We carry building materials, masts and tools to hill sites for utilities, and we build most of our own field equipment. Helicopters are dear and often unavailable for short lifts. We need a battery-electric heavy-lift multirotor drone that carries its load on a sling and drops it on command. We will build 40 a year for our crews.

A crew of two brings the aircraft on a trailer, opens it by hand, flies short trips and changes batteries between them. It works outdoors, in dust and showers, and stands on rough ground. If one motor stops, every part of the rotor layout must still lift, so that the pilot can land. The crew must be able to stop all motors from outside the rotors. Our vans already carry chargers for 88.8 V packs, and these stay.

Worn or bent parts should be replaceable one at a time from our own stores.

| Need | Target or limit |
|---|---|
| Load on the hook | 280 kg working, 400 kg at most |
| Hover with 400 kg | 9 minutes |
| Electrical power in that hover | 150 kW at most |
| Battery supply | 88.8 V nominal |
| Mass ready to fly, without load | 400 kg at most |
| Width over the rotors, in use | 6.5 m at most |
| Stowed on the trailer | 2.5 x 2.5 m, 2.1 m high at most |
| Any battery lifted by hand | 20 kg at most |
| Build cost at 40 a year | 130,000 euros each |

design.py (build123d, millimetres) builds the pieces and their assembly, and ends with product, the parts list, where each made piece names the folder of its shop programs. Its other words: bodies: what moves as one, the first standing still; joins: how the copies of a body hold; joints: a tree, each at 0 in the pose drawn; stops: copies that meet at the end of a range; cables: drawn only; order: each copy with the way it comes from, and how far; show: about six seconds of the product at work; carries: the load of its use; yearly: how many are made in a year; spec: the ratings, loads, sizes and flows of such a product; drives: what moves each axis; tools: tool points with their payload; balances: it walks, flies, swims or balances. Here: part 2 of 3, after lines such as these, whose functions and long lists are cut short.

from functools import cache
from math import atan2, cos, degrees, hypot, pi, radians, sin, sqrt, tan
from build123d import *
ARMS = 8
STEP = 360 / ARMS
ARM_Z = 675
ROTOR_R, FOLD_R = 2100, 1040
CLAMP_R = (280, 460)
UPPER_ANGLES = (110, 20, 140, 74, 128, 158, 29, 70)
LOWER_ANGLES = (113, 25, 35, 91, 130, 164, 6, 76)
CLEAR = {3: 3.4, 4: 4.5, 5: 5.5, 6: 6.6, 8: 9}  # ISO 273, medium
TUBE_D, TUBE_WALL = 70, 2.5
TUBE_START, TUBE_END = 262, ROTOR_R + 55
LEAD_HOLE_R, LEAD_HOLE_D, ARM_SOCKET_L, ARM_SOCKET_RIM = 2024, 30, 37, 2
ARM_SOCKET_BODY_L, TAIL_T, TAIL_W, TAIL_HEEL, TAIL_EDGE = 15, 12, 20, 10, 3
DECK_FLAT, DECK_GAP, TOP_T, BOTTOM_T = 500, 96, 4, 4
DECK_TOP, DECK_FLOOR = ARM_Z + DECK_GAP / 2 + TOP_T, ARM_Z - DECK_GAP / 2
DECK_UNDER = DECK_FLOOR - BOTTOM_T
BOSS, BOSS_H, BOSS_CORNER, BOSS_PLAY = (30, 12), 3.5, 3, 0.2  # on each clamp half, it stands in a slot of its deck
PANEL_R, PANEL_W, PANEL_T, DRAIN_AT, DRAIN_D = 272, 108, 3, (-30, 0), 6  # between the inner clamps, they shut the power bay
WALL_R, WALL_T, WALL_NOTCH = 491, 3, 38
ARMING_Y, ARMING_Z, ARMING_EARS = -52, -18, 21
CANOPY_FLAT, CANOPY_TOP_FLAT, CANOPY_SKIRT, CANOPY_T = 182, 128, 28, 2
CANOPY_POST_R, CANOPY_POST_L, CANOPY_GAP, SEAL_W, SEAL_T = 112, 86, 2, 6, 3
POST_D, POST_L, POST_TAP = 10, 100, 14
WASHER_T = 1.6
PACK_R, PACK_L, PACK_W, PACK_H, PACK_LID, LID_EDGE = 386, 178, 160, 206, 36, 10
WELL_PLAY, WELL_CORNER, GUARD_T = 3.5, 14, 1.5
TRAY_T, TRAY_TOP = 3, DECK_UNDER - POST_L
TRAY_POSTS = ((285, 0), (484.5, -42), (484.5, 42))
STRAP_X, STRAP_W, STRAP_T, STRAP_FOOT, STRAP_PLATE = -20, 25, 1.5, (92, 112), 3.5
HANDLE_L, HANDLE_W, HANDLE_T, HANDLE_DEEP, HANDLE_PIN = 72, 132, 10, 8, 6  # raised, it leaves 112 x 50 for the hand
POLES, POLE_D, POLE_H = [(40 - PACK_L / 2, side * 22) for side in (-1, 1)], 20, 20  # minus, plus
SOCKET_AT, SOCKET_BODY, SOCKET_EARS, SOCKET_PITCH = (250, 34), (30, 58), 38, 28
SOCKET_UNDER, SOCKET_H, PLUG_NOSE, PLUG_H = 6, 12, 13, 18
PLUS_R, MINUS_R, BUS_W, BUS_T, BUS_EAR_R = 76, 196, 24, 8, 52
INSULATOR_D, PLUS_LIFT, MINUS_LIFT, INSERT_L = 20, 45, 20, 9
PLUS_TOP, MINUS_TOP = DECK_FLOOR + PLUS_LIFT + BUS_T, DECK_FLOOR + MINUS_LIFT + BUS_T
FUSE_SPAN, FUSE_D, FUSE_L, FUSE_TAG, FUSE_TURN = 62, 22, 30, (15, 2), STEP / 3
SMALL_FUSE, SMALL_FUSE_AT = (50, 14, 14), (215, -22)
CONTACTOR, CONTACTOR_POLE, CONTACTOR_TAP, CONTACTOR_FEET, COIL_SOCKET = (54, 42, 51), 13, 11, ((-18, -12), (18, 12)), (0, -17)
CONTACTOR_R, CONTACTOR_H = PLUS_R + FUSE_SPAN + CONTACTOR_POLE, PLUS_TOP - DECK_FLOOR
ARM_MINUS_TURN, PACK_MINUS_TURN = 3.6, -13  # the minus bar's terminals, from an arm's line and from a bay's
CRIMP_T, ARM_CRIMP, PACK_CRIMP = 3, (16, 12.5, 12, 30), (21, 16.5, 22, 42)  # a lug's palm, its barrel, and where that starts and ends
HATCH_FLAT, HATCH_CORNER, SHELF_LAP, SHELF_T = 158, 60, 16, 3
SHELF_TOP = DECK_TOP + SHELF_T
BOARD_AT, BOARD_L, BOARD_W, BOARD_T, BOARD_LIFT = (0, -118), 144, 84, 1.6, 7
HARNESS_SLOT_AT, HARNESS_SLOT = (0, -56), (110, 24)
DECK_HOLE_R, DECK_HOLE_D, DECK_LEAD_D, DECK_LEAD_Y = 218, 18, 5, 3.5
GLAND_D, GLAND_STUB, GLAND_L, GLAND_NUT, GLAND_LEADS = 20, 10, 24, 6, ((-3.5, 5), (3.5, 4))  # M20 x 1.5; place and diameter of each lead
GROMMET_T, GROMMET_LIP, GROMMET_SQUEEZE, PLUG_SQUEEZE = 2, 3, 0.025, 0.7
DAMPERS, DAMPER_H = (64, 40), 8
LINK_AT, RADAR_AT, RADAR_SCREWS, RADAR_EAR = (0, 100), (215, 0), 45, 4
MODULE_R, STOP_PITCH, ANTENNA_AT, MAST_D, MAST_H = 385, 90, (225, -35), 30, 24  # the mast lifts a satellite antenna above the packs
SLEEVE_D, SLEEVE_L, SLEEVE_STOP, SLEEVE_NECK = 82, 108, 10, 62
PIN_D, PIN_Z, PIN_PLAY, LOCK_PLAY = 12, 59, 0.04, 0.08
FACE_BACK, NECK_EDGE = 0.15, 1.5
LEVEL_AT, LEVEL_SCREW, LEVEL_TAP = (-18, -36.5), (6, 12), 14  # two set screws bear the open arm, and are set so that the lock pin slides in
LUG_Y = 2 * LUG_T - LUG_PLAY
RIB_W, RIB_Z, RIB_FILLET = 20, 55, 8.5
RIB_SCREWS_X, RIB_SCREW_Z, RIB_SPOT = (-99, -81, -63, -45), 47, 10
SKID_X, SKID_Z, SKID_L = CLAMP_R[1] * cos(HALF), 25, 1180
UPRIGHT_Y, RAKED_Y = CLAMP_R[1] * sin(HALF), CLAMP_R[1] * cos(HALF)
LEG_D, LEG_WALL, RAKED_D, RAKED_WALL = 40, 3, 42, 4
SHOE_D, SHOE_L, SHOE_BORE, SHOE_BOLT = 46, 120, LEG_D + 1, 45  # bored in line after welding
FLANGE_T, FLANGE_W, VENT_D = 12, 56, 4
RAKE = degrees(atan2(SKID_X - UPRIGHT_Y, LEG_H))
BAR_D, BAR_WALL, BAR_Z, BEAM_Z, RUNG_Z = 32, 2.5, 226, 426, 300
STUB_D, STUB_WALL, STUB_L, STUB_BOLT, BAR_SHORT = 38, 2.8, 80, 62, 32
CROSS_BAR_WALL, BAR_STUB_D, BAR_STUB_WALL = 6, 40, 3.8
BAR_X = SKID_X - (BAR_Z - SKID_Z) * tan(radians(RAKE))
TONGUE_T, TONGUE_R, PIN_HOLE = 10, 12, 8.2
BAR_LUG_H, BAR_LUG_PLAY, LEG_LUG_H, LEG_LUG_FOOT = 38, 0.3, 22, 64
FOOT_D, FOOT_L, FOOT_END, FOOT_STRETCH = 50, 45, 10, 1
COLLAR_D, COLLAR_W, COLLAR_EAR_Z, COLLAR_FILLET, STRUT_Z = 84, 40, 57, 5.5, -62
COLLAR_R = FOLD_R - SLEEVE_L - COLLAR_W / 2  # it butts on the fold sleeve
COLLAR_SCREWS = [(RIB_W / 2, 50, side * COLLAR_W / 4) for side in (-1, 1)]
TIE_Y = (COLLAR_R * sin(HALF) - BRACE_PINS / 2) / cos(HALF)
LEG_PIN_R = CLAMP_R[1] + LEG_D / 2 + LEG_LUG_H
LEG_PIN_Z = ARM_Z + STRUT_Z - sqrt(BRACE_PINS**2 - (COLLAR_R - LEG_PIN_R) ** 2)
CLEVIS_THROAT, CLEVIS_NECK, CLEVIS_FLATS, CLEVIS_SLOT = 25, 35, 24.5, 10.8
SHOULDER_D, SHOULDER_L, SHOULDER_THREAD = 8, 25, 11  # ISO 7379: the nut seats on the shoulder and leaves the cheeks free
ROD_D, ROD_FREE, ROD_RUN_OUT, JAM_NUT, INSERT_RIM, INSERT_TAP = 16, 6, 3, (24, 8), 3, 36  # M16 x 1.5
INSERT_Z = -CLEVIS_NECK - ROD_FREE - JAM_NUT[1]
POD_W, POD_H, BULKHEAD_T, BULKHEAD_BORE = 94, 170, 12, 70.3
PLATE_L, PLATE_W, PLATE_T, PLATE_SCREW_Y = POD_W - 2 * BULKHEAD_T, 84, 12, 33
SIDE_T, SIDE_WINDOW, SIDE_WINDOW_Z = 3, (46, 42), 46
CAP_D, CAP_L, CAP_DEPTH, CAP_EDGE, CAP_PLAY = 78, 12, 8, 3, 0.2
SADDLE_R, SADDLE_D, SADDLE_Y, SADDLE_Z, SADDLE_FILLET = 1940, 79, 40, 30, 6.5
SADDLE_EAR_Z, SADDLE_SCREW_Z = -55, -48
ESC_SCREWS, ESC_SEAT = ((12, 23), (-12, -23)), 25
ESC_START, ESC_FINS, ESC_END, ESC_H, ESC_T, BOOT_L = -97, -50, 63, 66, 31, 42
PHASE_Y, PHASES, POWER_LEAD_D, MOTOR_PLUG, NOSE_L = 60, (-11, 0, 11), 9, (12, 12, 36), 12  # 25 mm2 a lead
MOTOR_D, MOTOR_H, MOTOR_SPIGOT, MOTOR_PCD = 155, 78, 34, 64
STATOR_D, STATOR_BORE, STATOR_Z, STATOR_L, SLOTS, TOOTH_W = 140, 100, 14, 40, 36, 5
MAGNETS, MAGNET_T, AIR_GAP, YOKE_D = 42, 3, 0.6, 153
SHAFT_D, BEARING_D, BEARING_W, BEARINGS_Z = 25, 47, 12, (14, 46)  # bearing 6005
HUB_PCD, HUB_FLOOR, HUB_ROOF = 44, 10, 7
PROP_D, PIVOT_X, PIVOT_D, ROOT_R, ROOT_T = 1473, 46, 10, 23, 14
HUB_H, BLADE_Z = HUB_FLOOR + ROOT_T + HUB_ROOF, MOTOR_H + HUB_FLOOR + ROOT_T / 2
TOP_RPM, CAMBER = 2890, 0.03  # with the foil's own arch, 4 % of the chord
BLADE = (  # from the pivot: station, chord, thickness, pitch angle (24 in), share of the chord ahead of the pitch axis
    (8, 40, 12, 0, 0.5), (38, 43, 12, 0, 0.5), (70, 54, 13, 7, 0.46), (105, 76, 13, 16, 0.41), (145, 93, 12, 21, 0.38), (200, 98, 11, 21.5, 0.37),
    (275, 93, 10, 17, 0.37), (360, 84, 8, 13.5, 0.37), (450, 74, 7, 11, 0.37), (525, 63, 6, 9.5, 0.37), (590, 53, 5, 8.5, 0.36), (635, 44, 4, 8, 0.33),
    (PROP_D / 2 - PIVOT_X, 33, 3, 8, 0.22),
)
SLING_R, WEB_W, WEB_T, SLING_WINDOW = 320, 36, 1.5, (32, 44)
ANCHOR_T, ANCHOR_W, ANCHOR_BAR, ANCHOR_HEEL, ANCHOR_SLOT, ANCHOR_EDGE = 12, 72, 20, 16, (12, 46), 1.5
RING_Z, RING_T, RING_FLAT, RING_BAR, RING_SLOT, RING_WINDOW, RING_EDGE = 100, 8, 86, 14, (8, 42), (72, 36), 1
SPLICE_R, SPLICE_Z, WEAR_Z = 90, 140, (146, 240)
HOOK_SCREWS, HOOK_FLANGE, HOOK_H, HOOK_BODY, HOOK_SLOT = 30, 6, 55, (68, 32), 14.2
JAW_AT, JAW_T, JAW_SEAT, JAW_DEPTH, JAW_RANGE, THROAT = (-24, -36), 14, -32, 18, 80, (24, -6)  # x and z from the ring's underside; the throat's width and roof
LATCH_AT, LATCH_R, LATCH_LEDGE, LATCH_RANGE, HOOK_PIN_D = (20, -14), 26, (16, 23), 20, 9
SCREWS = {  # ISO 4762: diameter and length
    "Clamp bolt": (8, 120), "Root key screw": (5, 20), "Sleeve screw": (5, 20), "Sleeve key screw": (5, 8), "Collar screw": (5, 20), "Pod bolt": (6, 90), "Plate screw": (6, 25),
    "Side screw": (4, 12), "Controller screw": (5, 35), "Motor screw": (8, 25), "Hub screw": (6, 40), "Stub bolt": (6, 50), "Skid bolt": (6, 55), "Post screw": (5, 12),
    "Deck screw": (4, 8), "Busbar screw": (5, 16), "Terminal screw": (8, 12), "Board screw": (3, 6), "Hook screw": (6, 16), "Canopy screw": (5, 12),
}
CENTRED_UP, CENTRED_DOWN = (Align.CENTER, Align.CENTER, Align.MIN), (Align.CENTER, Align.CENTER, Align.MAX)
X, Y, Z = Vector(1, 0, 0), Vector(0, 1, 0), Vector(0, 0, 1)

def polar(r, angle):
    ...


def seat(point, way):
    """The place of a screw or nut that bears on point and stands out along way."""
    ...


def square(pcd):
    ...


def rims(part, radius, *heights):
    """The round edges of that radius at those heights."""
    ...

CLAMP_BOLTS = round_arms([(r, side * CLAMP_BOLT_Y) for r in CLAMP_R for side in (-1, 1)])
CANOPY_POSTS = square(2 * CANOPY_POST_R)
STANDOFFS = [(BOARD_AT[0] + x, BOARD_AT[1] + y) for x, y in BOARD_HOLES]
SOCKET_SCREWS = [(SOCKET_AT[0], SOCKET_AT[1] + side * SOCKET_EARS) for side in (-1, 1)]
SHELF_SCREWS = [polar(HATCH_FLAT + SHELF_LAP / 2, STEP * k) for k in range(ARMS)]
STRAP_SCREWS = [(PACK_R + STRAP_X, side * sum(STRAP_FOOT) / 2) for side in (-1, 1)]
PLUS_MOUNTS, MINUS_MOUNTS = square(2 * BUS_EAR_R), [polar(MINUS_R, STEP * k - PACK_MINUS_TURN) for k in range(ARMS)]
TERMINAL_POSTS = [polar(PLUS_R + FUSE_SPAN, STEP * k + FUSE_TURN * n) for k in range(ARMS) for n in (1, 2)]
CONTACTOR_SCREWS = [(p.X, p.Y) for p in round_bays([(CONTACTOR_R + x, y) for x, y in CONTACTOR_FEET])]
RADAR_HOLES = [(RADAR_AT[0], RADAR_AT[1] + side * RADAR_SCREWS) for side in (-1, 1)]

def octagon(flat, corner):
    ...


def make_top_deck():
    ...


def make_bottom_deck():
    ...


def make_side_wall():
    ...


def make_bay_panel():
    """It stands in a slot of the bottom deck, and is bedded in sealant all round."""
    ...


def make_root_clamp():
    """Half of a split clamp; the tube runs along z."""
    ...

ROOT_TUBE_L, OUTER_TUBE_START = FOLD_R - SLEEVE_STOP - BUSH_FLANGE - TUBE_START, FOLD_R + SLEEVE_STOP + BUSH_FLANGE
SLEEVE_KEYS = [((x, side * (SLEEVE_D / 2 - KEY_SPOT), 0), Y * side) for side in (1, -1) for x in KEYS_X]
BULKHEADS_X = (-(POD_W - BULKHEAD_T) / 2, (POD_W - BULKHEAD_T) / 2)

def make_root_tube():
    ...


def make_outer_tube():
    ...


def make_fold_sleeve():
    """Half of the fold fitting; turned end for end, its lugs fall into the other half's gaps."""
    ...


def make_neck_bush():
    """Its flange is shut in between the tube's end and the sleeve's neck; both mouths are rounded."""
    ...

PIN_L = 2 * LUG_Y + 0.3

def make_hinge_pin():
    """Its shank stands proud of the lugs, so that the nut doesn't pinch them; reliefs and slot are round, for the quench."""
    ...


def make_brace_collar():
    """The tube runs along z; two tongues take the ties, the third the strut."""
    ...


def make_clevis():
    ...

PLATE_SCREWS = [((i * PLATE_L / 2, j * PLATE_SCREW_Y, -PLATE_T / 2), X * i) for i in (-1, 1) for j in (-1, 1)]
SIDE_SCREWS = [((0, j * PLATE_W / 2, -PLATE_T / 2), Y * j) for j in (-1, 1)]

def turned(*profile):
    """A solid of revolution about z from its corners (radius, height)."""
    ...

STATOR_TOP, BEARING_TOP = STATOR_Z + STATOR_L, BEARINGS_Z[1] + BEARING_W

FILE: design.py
@cache
def make_motor_stator():
    with BuildPart() as core:
        with BuildSketch(Plane.XY.offset(STATOR_Z)):
            Circle(STATOR_BORE / 2 + 5)
            with PolarLocations(STATOR_D / 2 - 9, SLOTS):
                Rectangle(18, TOOTH_W)
            Circle(STATOR_BORE / 2, mode=Mode.SUBTRACT)
        extrude(amount=STATOR_L)
    return core.part


@cache
def make_motor_winding():
    """A coil round each tooth, joined below by the ring of the phase connections."""
    with BuildPart() as winding:
        with PolarLocations(STATOR_D / 2 - 8, SLOTS), Locations((0, 0, STATOR_Z + STATOR_L / 2)):
            Box(12, TOOTH_W + 4, STATOR_L + 8)
            Box(12, TOOTH_W, STATOR_L, mode=Mode.SUBTRACT)
        with BuildSketch(Plane.XY.offset(STATOR_Z - 6)):
            Circle(STATOR_D / 2 - 7)
            Circle(STATOR_D / 2 - 11, mode=Mode.SUBTRACT)
        extrude(amount=3)
    return winding.part


@cache
def make_motor_bearing():
    bore, outside, w = SHAFT_D / 2, BEARING_D / 2, BEARING_W
    return turned((bore, 0), (16, 0), (16, 1), (20, 1), (20, 0), (outside, 0), (outside, w), (20, w), (20, w - 1), (16, w - 1), (16, w), (bore, w))


@cache
def make_motor_shaft():
    r = SHAFT_D / 2
    return turned((7, 7), (16, 7), (16, BEARINGS_Z[0]), (r, BEARINGS_Z[0]), (r, MOTOR_H + 3), (7, MOTOR_H + 3))


@cache
def make_motor_magnets():
    face = STATOR_D / 2 + AIR_GAP
    with BuildPart() as ring:
        with BuildSketch(Plane.XY.offset(STATOR_Z)):
            Circle(YOKE_D / 2)
            Circle(face + MAGNET_T, mode=Mode.SUBTRACT)
            with PolarLocations(face + MAGNET_T / 2 + 0.25, MAGNETS):
                Rectangle(MAGNET_T + 0.5, 8.5)
        extrude(amount=STATOR_L)
    return ring.part


@cache
def make_motor_bell():
    r, yoke = MOTOR_D / 2, YOKE_D / 2
    with BuildPart() as bell:
        add(turned((SHAFT_D / 2, BEARING_TOP), (16, BEARING_TOP), (16, 62), (29, 62), (31, 69), (yoke - 2, 64), (yoke - 2, STATOR_TOP), (yoke, STATOR_TOP), (yoke, 8), (r, 8), (r, 56),
                   (r + 1, 56), (r + 1, 66), (34, 72), (31, MOTOR_H), (SHAFT_D / 2, MOTOR_H)))
        with PolarLocations(r - 2, 20), Locations((0, 0, 60.5)):
            Box(10, 18, 6, mode=Mode.SUBTRACT)
        with Locations(*[(*p, MOTOR_H) for p in square(HUB_PCD)]):
            Hole(6 / 2, 12)
    return bell.part


# ======== Bought: the folding propeller
@cache
def make_propeller_hub():
    """Two plates on a block; each blade's bolt is drawn tight on friction washers."""
    with BuildPart() as hub:
        with BuildSketch():
            SlotCenterToCenter(2 * PIVOT_X, 36)
            RectangleRounded(2 * (PIVOT_X - ROOT_R - 1), 50, 6)
        extrude(amount=HUB_H)
        with Locations(*[(side * (PIVOT_X + 1), 0, HUB_FLOOR) for side in (-1, 1)]):
            Box(2 * (ROOT_R + 2), 60, ROOT_T, align=CENTRED_UP, mode=Mode.SUBTRACT)
        with GridLocations(2 * PIVOT_X, 0, 2, 1):
            Cylinder(PIVOT_D / 2, HUB_H + 13, align=CENTRED_UP)
        with BuildSketch(Plane.XY.offset(HUB_H)), GridLocations(2 * PIVOT_X, 0, 2, 1):
            RegularPolygon(9, 6)
        extrude(amount=8)
        Cylinder(SHAFT_D / 2 + 0.03, 4, align=CENTRED_UP, mode=Mode.SUBTRACT)
        with Locations(*square(HUB_PCD)):
            Hole(CLEAR[6] / 2)
    return hub.part


def blade(hand):
    """Along x from its pivot; hand 1 lifts when it turns anticlockwise, seen from above."""
    foil = ((1, 0.02), (0.7, 0.36), (0.4, 0.58), (0.14, 0.46), (0, 0), (0.14, -0.34), (0.4, -0.4), (0.7, -0.26), (1, -0.06))
    with BuildPart() as part:
        for x, chord, thick, pitch, ahead in BLADE:
            with BuildSketch(Plane.YZ.offset(x)):
                arch = 4 * CAMBER * chord if pitch else 0
                points = [Vector(hand * (ahead - u) * chord, v * thick + arch * u * (1 - u)).rotate(Axis.Z, hand * pitch) for u, v in foil]
                with BuildLine():
                    add(Edge.make_spline(points, parameters=list(range(len(points)))))
                    Line(points[-1], points[0])
                make_face()
        loft()
        Cylinder(ROOT_R, ROOT_T)
        Hole(PIVOT_D / 2 + 0.03)
    return part.part


@cache
def make_ccw_blade():
    return blade(1)


@cache
def make_cw_blade():
    return blade(-1)


# ======== Bought: the speed controller, x along the arm, y out from its saddle
@cache
def make_controller_case():
    with BuildPart() as case:
        with BuildSketch(Plane.YZ.offset(ESC_START)), Locations((ESC_T / 2 + 1, 0)):
            RectangleRounded(ESC_T + 2, ESC_H + 2, 4)
        extrude(amount=ESC_FINS - ESC_START)
        with Locations((ESC_FINS, 0, 0)):
            Box(ESC_END - ESC_FINS, ESC_SEAT, ESC_H, align=(Align.MIN, Align.MIN, Align.CENTER))
        with Locations(((ESC_FINS + ESC_END) / 2 + 2, ESC_SEAT, 0)), GridLocations(7, 0, 16, 1):
            Box(3, ESC_T - ESC_SEAT, ESC_H - 6, align=(Align.CENTER, Align.MIN, Align.CENTER))
        with Locations((ESC_START + 6, 3, 0)):
            Box(ESC_END - ESC_START - 6, ESC_SEAT - 6, 36, align=(Align.MIN, Align.MIN, Align.CENTER), mode=Mode.SUBTRACT)
        with Locations(*[seat((x, ESC_SEAT, z), Y) for x, z in ESC_SCREWS]):
            Hole(CLEAR[5] / 2)
            Cylinder(5.5, ESC_T, align=CENTRED_UP, mode=Mode.SUBTRACT)
    return case.part


@cache
def make_controller_board():
    """Potted in its case: six rows of transistors and the link capacitors."""
    with BuildPart() as board:
        with Locations((-16, 3, 0)):
            Box(146, BOARD_T, 35, align=(Align.CENTER, Align.MIN, Align.CENTER))
        with Locations((8, 3 + BOARD_T, 0)), GridLocations(16, 0, 6, 1):
            Box(10, 3, 30, align=(Align.CENTER, Align.MIN, Align.CENTER))
        with Locations((-64, 11 + BOARD_T - 0.5, 0)), GridLocations(18, 0, 2, 1):
            Cylinder(8, 32)
    return board.part


def keyed(length, width, cut, play=0):
    """A plug's nose: two corners are cut off, so that it goes in one way only."""
    with BuildSketch() as nose:
        Rectangle(length + 2 * play, width + 2 * play)
        chamfer(nose.vertices().group_by(Axis.Y)[0], cut)
    return nose.sketch


ARM_NOSE, PHASE_NOSE = (18, 16, 4), (7, 32, 2)


@cache
def make_controller_boot():
    """Its nose plugs into the arm's socket as the controller is screwed down; its end takes the motor's plug."""
    with BuildPart() as boot:
        with BuildSketch(Plane.YZ.offset(ESC_END)), Locations((14, 0)):
            RectangleRounded(28, ESC_H - 4, 5)
        extrude(amount=16)
        with BuildSketch(Plane.YZ.offset(ESC_END + 16)), Locations((14, 0)):
            RectangleRounded(26, ESC_H - 14, 8)
        extrude(amount=BOOT_L - 16)
        extrude(Plane(origin=(LEAD_HOLE_R - SADDLE_R, 1, 0), x_dir=X, z_dir=Y) * keyed(*ARM_NOSE), NOSE_L + 1, dir=-Y)
        extrude(Plane.YZ.shift_origin((0, PHASE_Y - SADDLE_Y, 0)).offset(ESC_END + BOOT_L) * keyed(*PHASE_NOSE), NOSE_L + 1, dir=-X, mode=Mode.SUBTRACT)
    return boot.part


@cache
def make_arm_socket():
    """It sits in the tube's grommet, with its face on z = 0. Its leads leave a slim tail sideways, so that it hooks in with them on."""
    with BuildPart() as socket:
        with BuildSketch(Plane.XZ) as tail:
            Rectangle(TAIL_T, ARM_SOCKET_L, align=(Align.CENTER, Align.MAX))
            fillet(tail.vertices().group_by(Axis.Y)[0].sort_by(Axis.X)[-1], TAIL_HEEL)
        extrude(amount=TAIL_W / 2, both=True)
        fillet([e for e in socket.edges().filter_by(Plane.XZ) if e.center().X > -TAIL_T / 2 + 0.01 and e.center().Z < 0], TAIL_EDGE)
        Cylinder(LEAD_HOLE_D / 2 + 1, ARM_SOCKET_RIM, align=CENTRED_DOWN)
        Cylinder(LEAD_HOLE_D / 2 - GROMMET_T + 0.2, ARM_SOCKET_BODY_L, align=CENTRED_DOWN)
        extrude(keyed(*ARM_NOSE), NOSE_L + 1, dir=-Z, mode=Mode.SUBTRACT)
    return socket.part


@cache
def make_motor_plug():
    with BuildPart() as plug:
        add(box(MOTOR_PLUG[1], MOTOR_PLUG[2], MOTOR_PLUG[0], 3, 1))
        extrude(keyed(*PHASE_NOSE), NOSE_L, dir=-Z)
    return plug.part


@cache
def make_controller_lamp():
    with BuildPart() as lamp:
        with BuildSketch(Plane.YZ.offset(ESC_START)), Locations((ESC_T / 2 + 3, 0)):
            RectangleRounded(26, 42, 9)
        extrude(amount=-12)
        fillet(lamp.faces().sort_by(Axis.X)[0].edges(), 6)
    return lamp.part


# ======== Bought: supply and avionics
def box(length, width, height, corner, edge=1.5):
    with BuildPart() as case:
        with BuildSketch():
            RectangleRounded(length, width, corner)
        extrude(amount=height)
        chamfer(case.faces().sort_by(Axis.Z)[-1].edges(), edge)
    return case.part


@cache
def make_battery():
    with BuildPart() as pack:
        with BuildSketch():
            RectangleRounded(PACK_L, PACK_W, 12)
        extrude(amount=PACK_H)
        with Locations((0, 0, PACK_H)):
            Box(PACK_L - 20, PACK_W - 20, 6, align=CENTRED_DOWN, mode=Mode.SUBTRACT)  # the lid's spigot, with the protection board
        with Locations(*[(*p, PACK_H - 6) for p in POLES]):
            Cylinder(POLE_D / 2, POLE_H + 6, align=CENTRED_UP)
    return pack.part


@cache
def make_battery_lid():
    pivot = PACK_LID - HANDLE_DEEP
    with BuildPart() as lid:
        add(box(PACK_L, PACK_W, PACK_LID, 12, LID_EDGE))
        Box(PACK_L - 20, PACK_W - 20, 6, align=CENTRED_DOWN)
        with Locations((-PACK_L / 2, 0, PACK_LID - 22)):
            Box(56, 84, 22, align=(Align.MIN, Align.CENTER, Align.MIN), mode=Mode.SUBTRACT)  # the leads leave here
        with Locations(*POLES):
            Hole(POLE_D / 2)
        with Locations((-HANDLE_T / 2 - 0.2, 0, pivot - HANDLE_T / 2)):
            Box(PACK_L, HANDLE_W + 1, PACK_LID, align=(Align.MIN, Align.CENTER, Align.MIN), mode=Mode.SUBTRACT)  # the handle lies here, open to a finger
        with Locations(seat((0, 0, pivot), Y)):
            Cylinder(HANDLE_PIN / 2 + 0.1, HANDLE_W + 2 * HANDLE_PIN + 1, mode=Mode.SUBTRACT)
    return lid.part


@cache
def make_battery_handle():
    """A bail that folds flat into the lid; its pins lie on the y axis."""
    with BuildPart() as handle:
        with BuildSketch(Plane.XZ), Locations((HANDLE_L / 2 - HANDLE_T / 4, 0)):
            SlotOverall(HANDLE_L + HANDLE_T / 2, HANDLE_T)
        extrude(amount=HANDLE_W / 2, both=True)
        Box(2 * (HANDLE_L - 14), HANDLE_W - 2 * HANDLE_T, HANDLE_T, mode=Mode.SUBTRACT)
        with Locations(*[seat((0, side * HANDLE_W / 2, 0), Y * side) for side in (-1, 1)]):
            Cylinder(HANDLE_PIN / 2, HANDLE_PIN, align=CENTRED_UP)
    return handle.part


@cache
def make_battery_strap():
    """Over the lid, from an end plate on each side of the well; unbuckled, its halves stay on the deck."""
    high, (foot, end) = TRAY_TOP + PACK_H + PACK_LID - DECK_TOP, STRAP_FOOT
    half = [(end, 0), (foot - STRAP_T, 0), (PACK_W / 2, high - LID_EDGE), (PACK_W / 2 - LID_EDGE, high)]
    outside = [(end, STRAP_PLATE), (foot - STRAP_T / 2, STRAP_PLATE), (PACK_W / 2 + STRAP_T, high - LID_EDGE + STRAP_T / 2), (PACK_W / 2 - LID_EDGE + STRAP_T / 2, high + STRAP_T)]
    with BuildPart() as strap:
        with BuildSketch(Plane.YZ):
            Polygon(*outside, (0, high + STRAP_T), (0, high), *half[::-1], align=None)
            mirror(about=Plane.YZ)
        extrude(amount=STRAP_W / 2, both=True)
        with Locations((0, 20, high + STRAP_T)):
            Box(STRAP_W, 34, 8, align=CENTRED_UP)  # cam buckle
        with GridLocations(0, foot + end, 1, 2):
            Hole(CLEAR[4] / 2)
    return strap.part


@cache
def make_well_guard():
    """Plastic trim on a well's edge, with a lead-in for the pack; the deck's upper face is z = 0."""
    length, width = PACK_L + 2 * WELL_PLAY, PACK_W + 2 * WELL_PLAY
    with BuildPart() as guard:
        for grow, z, height, mode in ((GUARD_T, 0, GUARD_T, Mode.ADD), (0, -TOP_T, TOP_T, Mode.ADD), (-GUARD_T, -TOP_T, TOP_T + GUARD_T, Mode.SUBTRACT)):
            with BuildSketch(Plane.XY.offset(z)):
                RectangleRounded(length + 2 * grow, width + 2 * grow, WELL_CORNER + grow)
            extrude(amount=height, mode=mode)
        chamfer(guard.faces().sort_by(Axis.Z)[-1].inner_wires()[0].edges(), GUARD_T)
    return guard.part


PACK_NOSE = (SOCKET_BODY[0] - 6, SOCKET_BODY[1] - 6, 5)


@cache
def make_battery_socket():
    with BuildPart() as socket:
        with BuildSketch():
            RectangleRounded(SOCKET_BODY[0] + 4, SOCKET_BODY[1] + 4, 5)
            SlotCenterToCenter(2 * SOCKET_EARS, 12, rotation=90)
        extrude(amount=3)
        with BuildSketch(Plane.XY.offset(-SOCKET_UNDER)):
            RectangleRounded(*SOCKET_BODY, 3)
        extrude(amount=SOCKET_UNDER + SOCKET_H)
        extrude(Plane.XY.offset(SOCKET_H) * keyed(*PACK_NOSE), PLUG_NOSE + 1, dir=-Z, mode=Mode.SUBTRACT)
        with GridLocations(0, 2 * SOCKET_EARS, 1, 2):
            Hole(CLEAR[4] / 2)
    return socket.part


@cache
def make_battery_plug():
    with BuildPart() as plug:
        add(box(*SOCKET_BODY, PLUG_H, 3))
        extrude(keyed(*PACK_NOSE), PLUG_NOSE, dir=-Z)
    return plug.part


@cache
def make_fuse():
    """A tag at each end, each with a screw of its own; the first hole is the origin."""
    with BuildPart() as fuse:
        with BuildSketch(), Locations((FUSE_SPAN / 2, 0)):
            RectangleRounded(FUSE_SPAN + FUSE_TAG[0], FUSE_TAG[0], 3)
        extrude(amount=FUSE_TAG[1])
        with Locations(seat((FUSE_SPAN / 2, 0, FUSE_TAG[1] / 2), X)):
            Cylinder(FUSE_D / 2, FUSE_L)
        with Locations((0, 0), (FUSE_SPAN, 0)):
            Hole(CLEAR[8] / 2)
    return fuse.part


@cache
def make_contactor():
    """Two tapped poles on top, with a barrier between them, and two inserts below."""
    with BuildPart() as contactor:
        add(box(*CONTACTOR, 4))
        with Locations((0, 0, CONTACTOR[2])):
            Box(2, 24, 10, align=CENTRED_UP)
        with Locations(*[(side * CONTACTOR_POLE, 0, CONTACTOR_H) for side in (-1, 1)]):
            Cylinder(9, CONTACTOR_H - CONTACTOR[2], align=CENTRED_DOWN)
            Cylinder(8 / 2, CONTACTOR_TAP, align=CENTRED_DOWN, mode=Mode.SUBTRACT)
        with Locations(*CONTACTOR_FEET):
            Cylinder(5 / 2, INSERT_L, align=CENTRED_UP, mode=Mode.SUBTRACT)
    return contactor.part


@cache
def make_small_fuse():
    return box(*SMALL_FUSE, 4)


@cache
def make_insulator(height, thread):
    with BuildPart() as insulator:
        Cylinder(INSULATOR_D / 2, height, align=CENTRED_UP)
        with Locations(seat((0, 0, height), Z), seat((0, 0, 0), -Z)):
            Cylinder(thread / 2, INSERT_L, align=CENTRED_DOWN, mode=Mode.SUBTRACT)
    return insulator.part


@cache
def make_cable_lug(palm, barrel_d, neck, length):
    with BuildPart() as lug:
        with BuildSketch():
            Circle(palm / 2)
            Polygon((0, -palm / 2), (neck + 2, -0.4 * barrel_d), (neck + 2, 0.4 * barrel_d), (0, palm / 2), align=None)
            Circle(8.4 / 2, mode=Mode.SUBTRACT)
        extrude(amount=CRIMP_T)
        with BuildSketch(Plane.YZ.offset(neck)), Locations((0, barrel_d / 2 + 0.5)):
            Circle(barrel_d / 2)
        extrude(amount=length - neck)
    return lug.part


@cache
def make_arming_plug():
    with BuildPart() as plug:
        with BuildSketch():
            SlotOverall(2 * ARMING_EARS + 9, 12, rotation=90)
        extrude(amount=3)
        add(box(22, 30, 13, 3))
        with GridLocations(0, 2 * ARMING_EARS, 1, 2):
            Hole(CLEAR[3] / 2)
    return plug.part


@cache
def make_flight_controller():
    return box(90, 62, 26, 6, 3)


@cache
def make_damper():
    with BuildPart() as damper:
        Cylinder(9, DAMPER_H, align=CENTRED_UP)
    return damper.part


@cache
def make_data_link():
    with BuildPart() as link:
        add(box(100, 64, 24, 4))
        with Locations((0, 0, 24)):
            Box(40, 40, 10, align=CENTRED_UP)
            Cylinder(18, 10, align=CENTRED_UP, mode=Mode.SUBTRACT)
            Cylinder(8, 9, align=CENTRED_UP)
    return link.part


@cache
def make_converter():
    with BuildPart() as converter:
        add(box(84, 58, 40, 3))
        with Locations((0, 0, 32)), GridLocations(0, 8, 1, 6):
            Box(84, 4, 8, align=CENTRED_UP, mode=Mode.SUBTRACT)
    return converter.part


@cache
def make_satellite_receiver():
    with BuildPart() as puck:
        Cylinder(MAST_D / 2, MAST_H, align=CENTRED_UP)
        with Locations((0, 0, MAST_H)):
            Cylinder(36, 28, align=CENTRED_UP)
        fillet(rims(puck, 36, MAST_H + 28), 14)
    return puck.part


@cache
def make_stop_receiver():
    """With a stub antenna, behind the canopy."""
    with BuildPart() as receiver:
        add(box(60, 40, 22, 4))
        with Locations((20, 0, 22)):
            add(turned((0, 0), (5, 0), (4, 34), (2, 36), (0, 36)))
    return receiver.part


@cache
def make_antenna_pair():
    with BuildPart() as antennas:
        add(box(34, 44, 26, 4))
        for y, lean in ((-8, 24), (8, -6)):
            with Locations(Pos(0, y, 20) * Rot(lean, 0, 0)):
                add(turned((0, 0), (5.5, 0), (5.5, 30), (4.5, 34), (3.5, 92), (2, 95), (0, 95)))
    return antennas.part


@cache
def make_height_radar():
    with BuildPart() as radar:
        add(box(70, 76, 18, 8, 3))
        with BuildSketch():
            SlotOverall(2 * RADAR_SCREWS + 12, 14, rotation=90)
        extrude(amount=RADAR_EAR)
        with GridLocations(0, 2 * RADAR_SCREWS, 1, 2):
            Hole(CLEAR[4] / 2)
    return radar.part


# ======== Bought: slings, hook, lock pin, feet, grommets, gland
def sling_r(z):
    """How far out a sling runs at that height above the ground."""
    return SPLICE_R + (SLING_R - SPLICE_R) * (z - SPLICE_Z) / (DECK_UNDER - ANCHOR_T / 2 - SPLICE_Z)


@cache
def make_sling():
    inner, outer, bar, splice = SLING_R - ANCHOR_BAR / 2, SLING_R + ANCHOR_BAR / 2, RING_FLAT - RING_BAR, DECK_UNDER - 70
    eyes = (((inner, DECK_UNDER), (sling_r(splice), splice), (outer, DECK_UNDER - ANCHOR_T), (outer, DECK_UNDER)), ((bar, RING_Z), (RING_FLAT, RING_Z), (SPLICE_R, SPLICE_Z), (bar, RING_Z + RING_T)))
    with BuildPart() as sling:
        with BuildSketch(Plane.XZ.shift_origin((0, 0, -ARM_Z))):
            Polygon((SPLICE_R + WEB_T, SPLICE_Z), (sling_r(splice) + WEB_T, splice), (sling_r(splice) - WEB_T, splice), (SPLICE_R - WEB_T, SPLICE_Z), align=None)
            for corners in eyes:
                with BuildSketch(mode=Mode.PRIVATE) as eye:
                    Polygon(*corners, align=None)
                    offset(amount=WEB_T)
                add(eye.sketch_local)
                Polygon(*corners, align=None, mode=Mode.SUBTRACT)
        extrude(amount=WEB_W / 2, both=True)
    return sling.part


@cache
def make_sling_sleeve():
    with BuildPart() as sleeve:
        for size, mode in (((20, WEB_W + 10), Mode.ADD), ((2 * WEB_T, WEB_W), Mode.SUBTRACT)):
            for z in WEAR_Z:
                with BuildSketch(Plane.XY.offset(z - ARM_Z)), Locations((sling_r(z), 0)):
                    RectangleRounded(*size, 8) if mode == Mode.ADD else Rectangle(*size)
            loft(mode=mode)
    return sleeve.part


@cache
def make_hook_body():
    """Its flange lies on the load ring, with the latch's servo above and two cheeks below, round the throat; z = 0 is the ring's underside."""
    half, throat, roof, low = HOOK_BODY[0] / 2, THROAT[0] / 2, THROAT[1], JAW_AT[1] - 11
    with BuildPart() as body:
        with BuildSketch(Plane.XY.offset(RING_T)):
            RectangleRounded(2 * HOOK_SCREWS + 26, 2 * HOOK_SCREWS + 16, 8)
        extrude(amount=HOOK_FLANGE + 4)
        with Locations((0, 0, RING_T)):
            add(box(66, 34, HOOK_H, 5, 3))
            Cylinder(7, HOOK_H + 12, align=CENTRED_UP)  # the lead's locking plug
        with BuildSketch(Plane.XZ) as cheek:
            Polygon((-half, RING_T), (-half, low), (-throat, low), (-throat, roof), (throat, roof), (throat, low + 5), (half, low + 5), (half, RING_T), align=None)
            fillet([v for v in cheek.vertices() if v.Y < 0], 8)
        extrude(amount=HOOK_BODY[1] / 2, both=True)
        with Locations((0, 0, roof)):
            Box(2 * HOOK_BODY[0], HOOK_SLOT, -2 * low, align=CENTRED_DOWN, mode=Mode.SUBTRACT)
        with Locations(*[seat((x, 0, z), Y) for x, z in (JAW_AT, LATCH_AT)]):
            Cylinder(HOOK_PIN_D / 2, HOOK_BODY[1] + 2)
        with GridLocations(2 * HOOK_SCREWS, 2 * HOOK_SCREWS, 2, 2):
            Hole(6 / 2)
    return body.part


@cache
def make_hook_jaw():
    """A load beam, borne at both ends: 57 MPa under 400 kg. The load lies 24 off its pivot, and throws it open once the latch lets its nose go."""
    throat, top, under, heel = THROAT[0] / 2, JAW_SEAT + 3, JAW_SEAT - JAW_DEPTH, LATCH_LEDGE[0] - 1.5
    with BuildPart() as jaw:
        with BuildSketch(Plane.XZ):
            with Locations(LATCH_AT):
                Circle(LATCH_R)
            with Locations((heel, top)):
                Rectangle(LATCH_LEDGE[1] - heel, JAW_DEPTH, align=(Align.MIN, Align.MAX), mode=Mode.INTERSECT)
            Polygon((JAW_AT[0], top), (JAW_AT[0], JAW_AT[1] - 10), (-throat / 2, under), (throat / 2, under), (heel, LATCH_AT[1] - LATCH_R), (heel, top), (throat, top), (0, JAW_SEAT), (-throat, top), align=None)
            with Locations(JAW_AT):
                Circle(10)
                Circle(HOOK_PIN_D / 2 + 0.03, mode=Mode.SUBTRACT)
        extrude(amount=JAW_T / 2, both=True)
    return jaw.part


@cache
def make_hook_latch():
    """Its ledge is an arc about its pivot, so that the load doesn't turn it: the servo works only against friction, 8 N m under 400 kg."""
    (x, z), (toe, nose), back = LATCH_AT, LATCH_LEDGE, HOOK_BODY[0] / 2 - 1
    with BuildPart() as latch:
        with BuildSketch(Plane.XZ):
            Polygon((toe, z - LATCH_R - 8), (back - 4, z - LATCH_R - 8), (back, z - LATCH_R - 4), (back, z - 8), (x + 6, z + 3), (toe, z), align=None)
            with BuildSketch(mode=Mode.PRIVATE) as room:
                with Locations(LATCH_AT):
                    Circle(LATCH_R)
                with Locations((nose + 1, z - 8)):
                    Rectangle(LATCH_R, LATCH_R, align=(Align.MAX, Align.MAX), mode=Mode.INTERSECT)
            add(room.sketch_local, mode=Mode.SUBTRACT)
            with Locations(LATCH_AT):
                Circle(7.5)
                Circle(HOOK_PIN_D / 2 + 0.03, mode=Mode.SUBTRACT)
        extrude(amount=JAW_T / 2, both=True)
    return latch.part


@cache
def make_lock_pin():
    """Grip 50; the two balls behind the grip, which its button frees, are left out."""
    r, tip = (PIN_D - LOCK_PLAY) / 2, -60
    return turned((0, tip), (r - 1.5, tip), (r, tip + 2), (r, 0), (9, 0), (9, 5), (7, 8), (7, 16), (14, 20), (14, 25), (4, 25), (4, 29), (0, 29))


@cache
def make_foot():
    with BuildPart() as foot:
        grip = (LEG_D - FOOT_STRETCH) / 2
        add(turned((0, 0), (grip, 0), (grip, FOOT_END - FOOT_L), (FOOT_D / 2, FOOT_END - FOOT_L), (FOOT_D / 2, FOOT_END), (12, FOOT_END), (11, 3), (0, 3)))
        fillet(rims(foot, FOOT_D / 2, FOOT_END), 4)
    return foot.part


@cache
def make_grommet(width, wall, flange=GROMMET_T, straight=0):
    """For a hole of that width, or a slot that is so much longer; its flange lies on z = 0."""
    with BuildPart() as grommet:
        for size, z, height, mode in ((width + 2 * GROMMET_LIP, 0, flange, Mode.ADD), (width * (1 + GROMMET_SQUEEZE), -wall, wall, Mode.ADD), (width - 2 * GROMMET_T, -wall, wall + flange, Mode.SUBTRACT)):
            with BuildSketch(Plane.XY.offset(z)):
                SlotCenterToCenter(straight, size) if straight else Circle(size / 2)
            extrude(amount=height, mode=mode)
    return grommet.part


@cache
def make_deck_grommet():
    """A plug that seals round two leads."""
    with BuildPart() as grommet:
        add(make_grommet(DECK_HOLE_D, TOP_T + 1))
        with Locations((0, 0, GROMMET_T)):
            Cylinder(DECK_HOLE_D / 2 + PLUG_SQUEEZE, TOP_T + 1 + GROMMET_T, align=CENTRED_DOWN)
        with GridLocations(0, 2 * DECK_LEAD_Y, 1, 2):
            Hole(DECK_LEAD_D / 2)
    return grommet.part


@cache
def make_canopy_seal():
    """The canopy's rim squeezes it by a third."""
    with BuildPart() as seal:
        with BuildSketch():
            for side, mode in ((1, Mode.ADD), (-1, Mode.SUBTRACT)):
                flat = CANOPY_FLAT + (side * SEAL_W - CANOPY_T) / 2
                add(octagon(flat, flat - CANOPY_TOP_FLAT + 30), mode=mode)
        extrude(amount=SEAL_T)
    return seal.part


@cache
def make_gland():
    with BuildPart() as gland:
        with BuildSketch():
            RegularPolygon(12, 6, major_radius=False)
        extrude(amount=GLAND_L - 6)
        add(turned((0, -GLAND_STUB), (GLAND_D / 2, -GLAND_STUB), (GLAND_D / 2, 0), (11.5, 0), (11.5, GLAND_L - 4), (8, GLAND_L), (0, GLAND_L)))
        Cylinder(7, GLAND_STUB, align=CENTRED_DOWN, mode=Mode.SUBTRACT)
        for x, d in GLAND_LEADS:
            with Locations((x, 0)):
                Hole(d / 2)
    return gland.part


@cache
def make_gland_nut():
    with BuildPart() as nut:
        with BuildSketch():
            RegularPolygon(13, 6, major_radius=False)
            Circle(GLAND_D / 2, mode=Mode.SUBTRACT)
        extrude(amount=GLAND_NUT)
    return nut.part


# ======== Bought: fasteners
@cache
def make_cap_screw(d, length):
    head, key = {3: (5.5, 2.5), 4: (7, 3), 5: (8.5, 4), 6: (10, 5), 8: (13, 6)}[d]
    with BuildPart() as screw:
        Cylinder(head / 2, d, align=CENTRED_UP)
        Cylinder(d / 2, length, align=CENTRED_DOWN)
        with BuildSketch(Plane.XY.offset(d)):
            RegularPolygon(key / 2, 6, major_radius=False)
        extrude(amount=-0.55 * d, mode=Mode.SUBTRACT)
    return screw.part


@cache
def make_shoulder_screw():
    shoulder, end = SHOULDER_D / 2 - 0.01, -SHOULDER_L - SHOULDER_THREAD
    with BuildPart() as screw:
        add(turned((0, end), (3, end), (3, -SHOULDER_L), (shoulder, -SHOULDER_L), (shoulder, 0), (6.5, 0), (6.5, 5.5), (0, 5.5)))
        with BuildSketch(Plane.XY.offset(5.5)):
            RegularPolygon(2, 6, major_radius=False)
        extrude(amount=-3.3, mode=Mode.SUBTRACT)
    return screw.part


@cache
def make_lock_nut(d):
    flats, hexagon, height = {6: (10, 5.2, 7), 8: (13, 6.8, 9.2)}[d]
    with BuildPart() as nut:
        with BuildSketch():
            RegularPolygon(flats / 2, 6, major_radius=False)
        extrude(amount=hexagon)
        Cylinder(0.45 * flats, height, align=CENTRED_UP)
        Hole(d / 2)
    return nut.part


@cache
def make_jam_nut():
    with BuildPart() as nut:
        with BuildSketch():
            RegularPolygon(JAM_NUT[0] / 2, 6, major_radius=False)
        extrude(amount=JAM_NUT[1])
        Hole(ROD_D / 2)
    return nut.part


@cache
def make_set_screw(d, length):
    with BuildPart() as screw:
        Cylinder(d / 2, length, align=CENTRED_DOWN)
        with BuildSketch():
            RegularPolygon(d / 4, 6, major_radius=False)
        extrude(amount=-0.6 * d, mode=Mode.SUBTRACT)
    return screw.part


@cache
def make_washer():
    return turned((4.2, 0), (8, 0), (8, WASHER_T), (4.2, WASHER_T))


@cache
def make_standoff():
    return turned((1.5, 0), (2.1, 0), (2.1, SHELF_T + BOARD_LIFT), (1.5, SHELF_T + BOARD_LIFT))


# ======== Where the copies lie
ARM = [Rot(0, 0, STEP * (k + 0.5)) * Pos(0, 0, ARM_Z) for k in range(ARMS)]
BAY = [Rot(0, 0, STEP * k) for k in range(ARMS)]
FRONT_BAY, REAR_BAY = BAY[6], BAY[2]
SIDE_ARMS, END_ARMS = (0, 3, 4, 7), (1, 2, 5, 6)
ACROSS = Plane.YZ.location  # a flat piece's z along the tube, its y up
TURN, FLIP = Rot(0, 0, 180), Rot(180, 0, 0)
CORNERS = ((1, 1), (1, -1), (-1, 1), (-1, -1))


def each(outer, *inner):
    return [a * b for a in outer for b in inner]


def frame(origin, x, z):
    return Plane(origin=origin, x_dir=x, z_dir=z).location


def spot(place, point=(0, 0, 0)):
    return (place * Pos(*point)).position


def way(place, direction=Z):
    return spot(place, direction) - place.position


def brace_ends(a, b, pin):
    """The two clevises of a brace from a to b, whose pins lie along pin."""
    a, b = Vector(a), Vector(b)
    return [frame(p, pin.cross(p - q), p - q) for p, q in ((a, b), (b, a))]


def aimed(point, target):
    """At point, turned about z toward target."""
    return Pos(*point) * Rot(0, 0, degrees(atan2(target.Y - point[1], target.X - point[0])))


def strut_foot(k):
    return (LEG_PIN_R, 0, LEG_PIN_Z - ARM_Z) if k in SIDE_ARMS else (CLAMP_R[1], 0, BAR_Z + BAR_LUG_H - ARM_Z)


POD, FOLD, SADDLE, COLLAR = Pos(ROTOR_R, 0, 0), Pos(FOLD_R, 0, 0), Pos(SADDLE_R, 0, 0) * ACROSS, Pos(COLLAR_R, 0, 0) * ACROSS
MOTORS = each(ARM, POD * Pos(0, 0, POD_H / 2), POD * FLIP * Pos(0, 0, POD_H / 2))  # upper and lower in turn
HANDS = [(-1 if k % 2 else 1) * level for k in range(ARMS) for level in (1, -1)]  # 1: anticlockwise from above
ANGLES = [angle for pair in zip(UPPER_ANGLES, LOWER_ANGLES) for angle in pair]
ROTORS = [Pos(m.position) * Rot(0, 0, angle) * (FLIP if n % 2 else Pos()) for n, (m, angle) in enumerate(zip(MOTORS, ANGLES))]
BLADES = [each([Pos(spot(r, (0, 0, BLADE_Z))) * Rot(0, 0, angle)], Pos(PIVOT_X, 0), TURN * Pos(PIVOT_X, 0)) for r, angle in zip(ROTORS, ANGLES)]
CONTROLLERS = each(ARM, Pos(SADDLE_R, SADDLE_Y, 0), FLIP * Pos(SADDLE_R, SADDLE_Y, 0))
SLEEVES = each(ARM, FOLD, FOLD * TURN)
TIE_END = spot(Rot(0, 0, STEP), (COLLAR_R, -TIE_Y, 0))
CLEVISES = [ARM[k] * end for k in range(ARMS) for end in brace_ends((COLLAR_R, TIE_Y, 0), TIE_END, Z) + brace_ends((COLLAR_R, 0, STRUT_Z), strut_foot(k), Y)]
FIXED_ENDS, ROD_ENDS = CLEVISES[::2], CLEVISES[1::2]
PACKS = each(BAY, Pos(PACK_R, 0, TRAY_TOP))
SOCKETS = each(BAY, Pos(*SOCKET_AT, DECK_TOP))
POSTS = each(BAY, *[Pos(*p, TRAY_TOP) for p in TRAY_POSTS])
SHELF_POSTS = [Pos(*p, SHELF_TOP) for p in CANOPY_POSTS]
SOCKET_POLES = [Vector(SOCKET_AT[0], SOCKET_AT[1] + side * SOCKET_PITCH / 2) for side in (-1, 1)]  # minus, plus
CONTACTORS = each(BAY, Pos(CONTACTOR_R, 0, DECK_FLOOR))
PACK_FUSES = each(BAY, Pos(PLUS_R, 0, PLUS_TOP))
BRANCH_FUSES = each(ARM, *[Rot(0, 0, side * FUSE_TURN / 2) * Pos(PLUS_R, 0, PLUS_TOP - ARM_Z) for side in (1, -1)])
ARM_PLUS_LUGS = each(BRANCH_FUSES, Pos(FUSE_SPAN, 0, -CRIMP_T))  # on its post, under the fuse's tag

ARM_MINUS_LUGS = each(ARM, *[Pos(*polar(MINUS_R, side * ARM_MINUS_TURN), MINUS_TOP - ARM_Z) for side in (1, -1)])
PACK_MINUS_LUGS = each(BAY, aimed((*polar(MINUS_R, PACK_MINUS_TURN), MINUS_TOP), SOCKET_POLES[0]))
PACK_PLUS_SEATS = each(BAY, aimed((CONTACTOR_R + CONTACTOR_POLE, 0, PLUS_TOP + CRIMP_T), SOCKET_POLES[1]))
PACK_PLUS_LUGS = each(PACK_PLUS_SEATS, FLIP)  # barrel down, which leaves the lead room for its bend
POWER_SCREWS = each(PACK_FUSES + BRANCH_FUSES, *[Pos(x, 0, FUSE_TAG[1]) for x in (0, FUSE_SPAN)]) + each(ARM_MINUS_LUGS + PACK_MINUS_LUGS, Pos(0, 0, CRIMP_T)) + PACK_PLUS_SEATS
CONVERTER_ARMS, RECEIVER_ARMS, STOP_ARMS, ARMING_ARMS = (3, 7), (0, 4), (2, 1), (5, 6)
BOARD_TOP = SHELF_TOP + BOARD_LIFT + BOARD_T
WALL = frame((WALL_R, 0, ARM_Z), Y, X)
ARMING = FRONT_BAY * WALL * Pos(ARMING_Y, ARMING_Z, WALL_T)
RADAR, HOOK = Pos(*RADAR_AT, DECK_UNDER) * FLIP, Pos(0, 0, RING_Z)
ON_DECK = Pos(MODULE_R, 0, DECK_TOP - ARM_Z)
RAKED_UP = [Vector(-i * sin(radians(RAKE)), 0, cos(radians(RAKE))) for i, _ in CORNERS]
SKID_SLEEVES = [frame((i * SKID_X, j * y, SKID_Z), Y * j, X * i) for i, j in CORNERS for y in (UPRIGHT_Y, RAKED_Y)]
BEAM_STUBS = [frame((i * SKID_X, j * UPRIGHT_Y, BEAM_Z), X * -i, Z) for i, j in CORNERS]
BAR_STUBS = [frame((i * BAR_X, j * RAKED_Y, BAR_Z), X * -i, Z) for i, j in CORNERS]
STUB_BOLTS = [(s * Pos(STUB_BOLT, 0), d) for stubs, d in ((BEAM_STUBS, STUB_D), (BAR_STUBS, BAR_STUB_D)) for s in stubs]
SHOE_BOLTS = [(s * Pos(SHOE_BOLT, 0), SHOE_D) for s in SKID_SLEEVES]
CORNER_ARMS = (0, 1, 7, 6, 3, 2, 4, 5)  # the side arm and the end arm over each corner of the cage

PLACES = {
    "Bottom deck": [Pos(0, 0, DECK_UNDER)],
    "Top deck": [Pos(0, 0, DECK_TOP - TOP_T)],
    "Side wall": each(BAY, WALL),
    "Bay panel": each(BAY, frame((PANEL_R, 0, DECK_FLOOR), Y, X)),
    "Well guard": each(BAY, Pos(PACK_R, 0, DECK_FLOOR), Pos(PACK_R, 0, DECK_TOP)),
    "Root clamp": each(ARM, *[Pos(r, 0, 0) * half * ACROSS for r in CLAMP_R for half in (FLIP, Pos())]),
    "Clamp washer": [Pos(p.X, p.Y, DECK_TOP) for p in CLAMP_BOLTS],
    "Clamp bolt": [Pos(p.X, p.Y, DECK_TOP + WASHER_T) for p in CLAMP_BOLTS],
    "Root key screw": each(ARM, Pos(CLAMP_R[0], 0, DECK_GAP / 2 + BOSS_H)),
    "Root tube": each(ARM, Pos(TUBE_START, 0, 0)),
    "Outer tube": each(ARM, Pos(OUTER_TUBE_START, 0, 0)),
    "Fold sleeve": SLEEVES,
    "Sleeve screw": each(SLEEVES, *[seat((x, RIB_W / 2, RIB_SCREW_Z), Y) for x in RIB_SCREWS_X]),
    "Sleeve key screw": each(SLEEVES, *[seat(*key) for key in SLEEVE_KEYS]),
    "Level screw": each(SLEEVES, seat((FACE_BACK, *LEVEL_AT), X)),
    "Neck bush": each(SLEEVES, Pos(-SLEEVE_STOP, 0, 0) * ACROSS),
    "Hinge pin": each(ARM, seat((FOLD_R, LUG_Y, PIN_Z), Y)),
    "Hinge washer": each(ARM, seat((FOLD_R, LUG_Y - PIN_L, PIN_Z), -Y)),
    "Hinge nut": each(ARM, seat((FOLD_R, LUG_Y - PIN_L - WASHER_T, PIN_Z), -Y)),
    "Lock pin": each(ARM, seat((FOLD_R, LUG_Y, -PIN_Z), Y)),
    "Brace collar": each(ARM, COLLAR),
    "Collar screw": each(ARM, *[COLLAR * seat(p, X) for p in COLLAR_SCREWS], SADDLE * seat((RIB_W / 2, SADDLE_SCREW_Z, 0), X)),
    "Clevis": FIXED_ENDS,
    "Rod clevis": ROD_ENDS,
    "Jam nut": each(ROD_ENDS, Pos(0, 0, INSERT_Z)),
    "Brace insert": each(ROD_ENDS, Pos(0, 0, INSERT_Z)),
    "Brace tube": each(FIXED_ENDS, frame((0, 0, -CLEVIS_NECK), -Z, X)),
    "Brace bolt": each(CLEVISES, seat((0, CLEVIS_FLATS / 2, 0), Y)),
    "Brace nut": each(CLEVISES, seat((0, CLEVIS_FLATS / 2 - SHOULDER_L, 0), -Y)),
    "Pod bulkhead": each(ARM, *[POD * Pos(x, 0, 0) * ACROSS for x in BULKHEADS_X]),
    "Pod bolt": each(ARM, *[seat((ROTOR_R + x, POD_W / 2, 0), Y) for x in BULKHEADS_X]),
    "Motor plate": MOTORS,
    "Plate screw": each(MOTORS, *[seat(Vector(p) + d * BULKHEAD_T, d) for p, d in PLATE_SCREWS]),
    "Pod side": each(ARM, *[POD * side * frame((0, PLATE_W / 2, 0), -X, Y) for side in (Pos(), TURN)]),
    "Side screw": each(MOTORS, *[seat(Vector(p) + d * SIDE_T, d) for p, d in SIDE_SCREWS]),
    "Tube cap": each(ARM, Pos(TUBE_END - CAP_DEPTH, 0, 0) * ACROSS),
    "Controller saddle": each(ARM, SADDLE),
    "Controller case": CONTROLLERS, "Controller board": CONTROLLERS, "Controller boot": CONTROLLERS, "Controller lamp": CONTROLLERS,
    "Controller screw": each(CONTROLLERS, *[seat((x, ESC_SEAT, z), Y) for x, z in ESC_SCREWS]),
    "Arm socket": each(CONTROLLERS, frame((LEAD_HOLE_R - SADDLE_R, 0, 0), X, Y)),
    "Motor plug": each(CONTROLLERS, Pos(ESC_END + BOOT_L, PHASE_Y - SADDLE_Y, 0) * ACROSS),
    "Motor base": MOTORS, "Motor stator": MOTORS, "Motor winding": MOTORS,
    "Motor bearing": each(MOTORS, *[Pos(0, 0, z) for z in BEARINGS_Z]),
    "Motor shaft": ROTORS, "Motor bell": ROTORS, "Motor magnets": ROTORS,
    "Motor screw": each(MOTORS, *[seat((*p, -PLATE_T), -Z) for p in square(MOTOR_PCD)]),
    "CCW propeller hub": [r * Pos(0, 0, MOTOR_H) for r, hand in zip(ROTORS, HANDS) if hand > 0],
    "CW propeller hub": [r * Pos(0, 0, MOTOR_H) for r, hand in zip(ROTORS, HANDS) if hand < 0],
    "CCW propeller blade": [b for pair, hand in zip(BLADES, HANDS) if hand > 0 for b in pair],
    "CW propeller blade": [b for pair, hand in zip(BLADES, HANDS) if hand < 0 for b in pair],
    "Hub screw": each(ROTORS, *[Pos(*p, MOTOR_H + HUB_H) for p in square(HUB_PCD)]),
    "Skid": [frame((i * SKID_X, 0, SKID_Z), Y, X) for i in (1, -1)],
    "Foot": [seat((i * SKID_X, j * SKID_L / 2, SKID_Z), Y * j) for i, j in CORNERS],
    "Skid sleeve": SKID_SLEEVES,
    "Upright leg": [frame((i * SKID_X, j * UPRIGHT_Y, SKID_Z), Z, Y) for i, j in CORNERS],
    "Raked leg": [frame((i * SKID_X, j * RAKED_Y, SKID_Z), up, Y * i) for (i, j), up in zip(CORNERS, RAKED_UP)],
    "Rung": [frame((i * SKID_X, -UPRIGHT_Y, RUNG_Z), Y, Z) for i in (1, -1)],
    "Beam stub": BEAM_STUBS,
    "Bar stub": BAR_STUBS,
    "Leg flange": [ARM[k] * Pos(CLAMP_R[1], 0, DECK_UNDER - FLANGE_T - ARM_Z) for k in CORNER_ARMS],
    "Leg lug": [ARM[k] * Pos(*strut_foot(k)) * frame((0, TONGUE_T / 2, 0), X, -Y) for k in CORNER_ARMS[::2]],
    "Bar lug": [ARM[k] * frame((CLAMP_R[1], TONGUE_T / 2, BAR_Z - ARM_Z), X, -Y) for k in END_ARMS],
    "Cross bar": [Pos(0, j * RAKED_Y, BAR_Z) for j in (1, -1)],
    "Cross beam": [Pos(0, j * UPRIGHT_Y, BEAM_Z) for j in (1, -1)],
    "Stub bolt": [place * Pos(0, 0, d / 2) for place, d in STUB_BOLTS],
    "Skid bolt": [place * Pos(0, 0, d / 2) for place, d in SHOE_BOLTS],
    "Cage nut": [place * FLIP * Pos(0, 0, d / 2) for place, d in STUB_BOLTS + SHOE_BOLTS],
    "Tray post": POSTS,
    "Canopy post": SHELF_POSTS,
    "Post screw": each(POSTS, Pos(0, 0, POST_L + BOTTOM_T), FLIP * Pos(0, 0, TRAY_T)) + [seat((*p, DECK_UNDER), -Z) for p in PLUS_MOUNTS + MINUS_MOUNTS + CONTACTOR_SCREWS] + each(SHELF_POSTS, FLIP * Pos(0, 0, SHELF_T)),
    "Canopy screw": each(SHELF_POSTS, Pos(0, 0, CANOPY_POST_L + CANOPY_T)),
    "Battery tray": each(PACKS, Pos(0, 0, -TRAY_T)),
    "Battery": PACKS,
    "Battery lid": each(PACKS, Pos(0, 0, PACK_H)),
    "Battery handle": each(PACKS, Pos(0, 0, PACK_H + PACK_LID - HANDLE_DEEP)),
    "Battery strap": each(BAY, Pos(PACK_R + STRAP_X, 0, DECK_TOP)),
    "Battery socket": SOCKETS,
    "Battery plug": each(SOCKETS, Pos(0, 0, SOCKET_H)),
    "Deck screw": each(BAY, *[Pos(*p, DECK_TOP + 3) for p in SOCKET_SCREWS]) + each(BAY, *[Pos(*p, DECK_TOP + STRAP_PLATE) for p in STRAP_SCREWS])
    + [Pos(*p, SHELF_TOP) for p in SHELF_SCREWS] + [seat((*p, DECK_UNDER - RADAR_EAR), -Z) for p in RADAR_HOLES],
    "High insulator": [Pos(*p, DECK_FLOOR) for p in PLUS_MOUNTS],
    "Low insulator": [Pos(*p, DECK_FLOOR) for p in MINUS_MOUNTS],
    "Plus busbar": [Pos(0, 0, PLUS_TOP - BUS_T)],
    "Minus busbar": [Pos(0, 0, MINUS_TOP - BUS_T)],
    "Busbar screw": [Pos(*p, PLUS_TOP) for p in PLUS_MOUNTS] + [Pos(*p, MINUS_TOP) for p in MINUS_MOUNTS],
    "Terminal post": [Pos(*p, DECK_FLOOR) for p in TERMINAL_POSTS],
    "Contactor": CONTACTORS,
    "Fuse": PACK_FUSES,
    "Branch fuse": BRANCH_FUSES,
    "Cable lug": ARM_PLUS_LUGS + ARM_MINUS_LUGS,
    "Pack lug": PACK_PLUS_LUGS + PACK_MINUS_LUGS,
    "Terminal screw": POWER_SCREWS + [seat((*p, DECK_UNDER), -Z) for p in TERMINAL_POSTS],
    "Converter fuse": [BAY[(k + 1) % ARMS] * Pos(*SMALL_FUSE_AT, DECK_TOP - TOP_T) * FLIP for k in CONVERTER_ARMS],
    "Avionics shelf": [Pos(0, 0, DECK_TOP)],
    "Canopy": [Pos(0, 0, DECK_TOP)],
    "Canopy seal": [Pos(0, 0, DECK_TOP)],
    "Standoff": [Pos(*p, DECK_TOP) for p in STANDOFFS],
    "Hub board": [Pos(*BOARD_AT, BOARD_TOP - BOARD_T)],
    "Board screw": [Pos(*p, BOARD_TOP) for p in STANDOFFS] + [ARMING * Pos(0, side * ARMING_EARS, 3) for side in (-1, 1)],
    "Arming plug": [ARMING],
    "Damper": [Pos(i * DAMPERS[0] / 2, j * DAMPERS[1] / 2, SHELF_TOP) for i, j in CORNERS],
    "Flight controller": [Pos(0, 0, SHELF_TOP + DAMPER_H)],
    "Data link": [Pos(*LINK_AT, SHELF_TOP)],
    "Converter": [ARM[k] * ON_DECK for k in CONVERTER_ARMS],
    "Satellite receiver": [ARM[k] * ON_DECK for k in RECEIVER_ARMS],
    "Stop receiver": each([ARM[k] for k in STOP_ARMS], ON_DECK, Pos(STOP_PITCH, 0, 0) * ON_DECK),  # two in series in each loop
    "Antenna pair": [FRONT_BAY * Pos(*ANTENNA_AT, DECK_TOP), REAR_BAY * Pos(*ANTENNA_AT, DECK_TOP) * TURN],
    "Height radar": [RADAR],
    "Deck grommet": each(ARM, Pos(DECK_HOLE_R, 0, DECK_TOP - ARM_Z)),
    "Slot grommet": [Pos(*HARNESS_SLOT_AT, SHELF_TOP)],
    "Root grommet": each(ARM, seat((TUBE_START, 0, 0), -X)),
    "Cable gland": [Pos(0, 0, DECK_UNDER) * FLIP],
    "Gland nut": [Pos(0, 0, DECK_FLOOR)],
    "Arm grommet": each(ARM, *[seat((LEAD_HOLE_R, side * TUBE_D / 2, 0), Y * side) for side in (1, -1)]),
    "Sling anchor": each(ARM, Pos(CLAMP_R[0], 0, DECK_UNDER - ARM_Z)),
    "Sling": ARM,
    "Sling sleeve": ARM,
    "Load ring": [HOOK],
    "Hook body": [HOOK], "Hook jaw": [HOOK], "Hook latch": [HOOK],
    "Hook screw": [seat((i * HOOK_SCREWS, j * HOOK_SCREWS, RING_Z), -Z) for i, j in CORNERS],
}


def placed(name, piece):
    return [place * piece for place in PLACES[name]]


if __name__ == "__main__":
    assembly = Compound(children=[
        *placed("Bottom deck", make_bottom_deck()),  # Bottom deck
        *placed("Top deck", make_top_deck()),  # Top deck
        *placed("Side wall", make_side_wall()),  # Side wall
        *placed("Bay panel", make_bay_panel()),  # Bay panel
        *placed("Well guard", make_well_guard()),  # Well guard
        *placed("Root clamp", make_root_clamp()),  # Root clamp
        *placed("Clamp bolt", make_cap_screw(*SCREWS["Clamp bolt"])),  # Clamp bolt, thread lock
        *placed("Clamp washer", make_washer()),  # Clamp washer
        *placed("Root key screw", make_cap_screw(*SCREWS["Root key screw"])),  # Root key screw, thread lock
        *placed("Root tube", make_root_tube()),  # Root tube
        *placed("Outer tube", make_outer_tube()),  # Outer tube
        *placed("Fold sleeve", make_fold_sleeve()),  # Fold sleeve
        *placed("Sleeve screw", make_cap_screw(*SCREWS["Sleeve screw"])),  # Sleeve screw, thread lock
        *placed("Sleeve key screw", make_cap_screw(*SCREWS["Sleeve key screw"])),  # Sleeve key screw, thread lock
        *placed("Level screw", make_set_screw(*LEVEL_SCREW)),  # Level screw, thread lock
        *placed("Neck bush", make_neck_bush()),  # Neck bush
        *placed("Hinge pin", make_hinge_pin()),  # Hinge pin
        *placed("Hinge washer", make_washer()),  # Hinge washer
        *placed("Hinge nut", make_lock_nut(8)),  # Hinge nut
        *placed("Lock pin", make_lock_pin()),  # Lock pin
        *placed("Brace collar", make_brace_collar()),  # Brace collar
        *placed("Collar screw", make_cap_screw(*SCREWS["Collar screw"])),  # Collar screw, thread lock
        *placed("Clevis", make_clevis()),  # Clevis
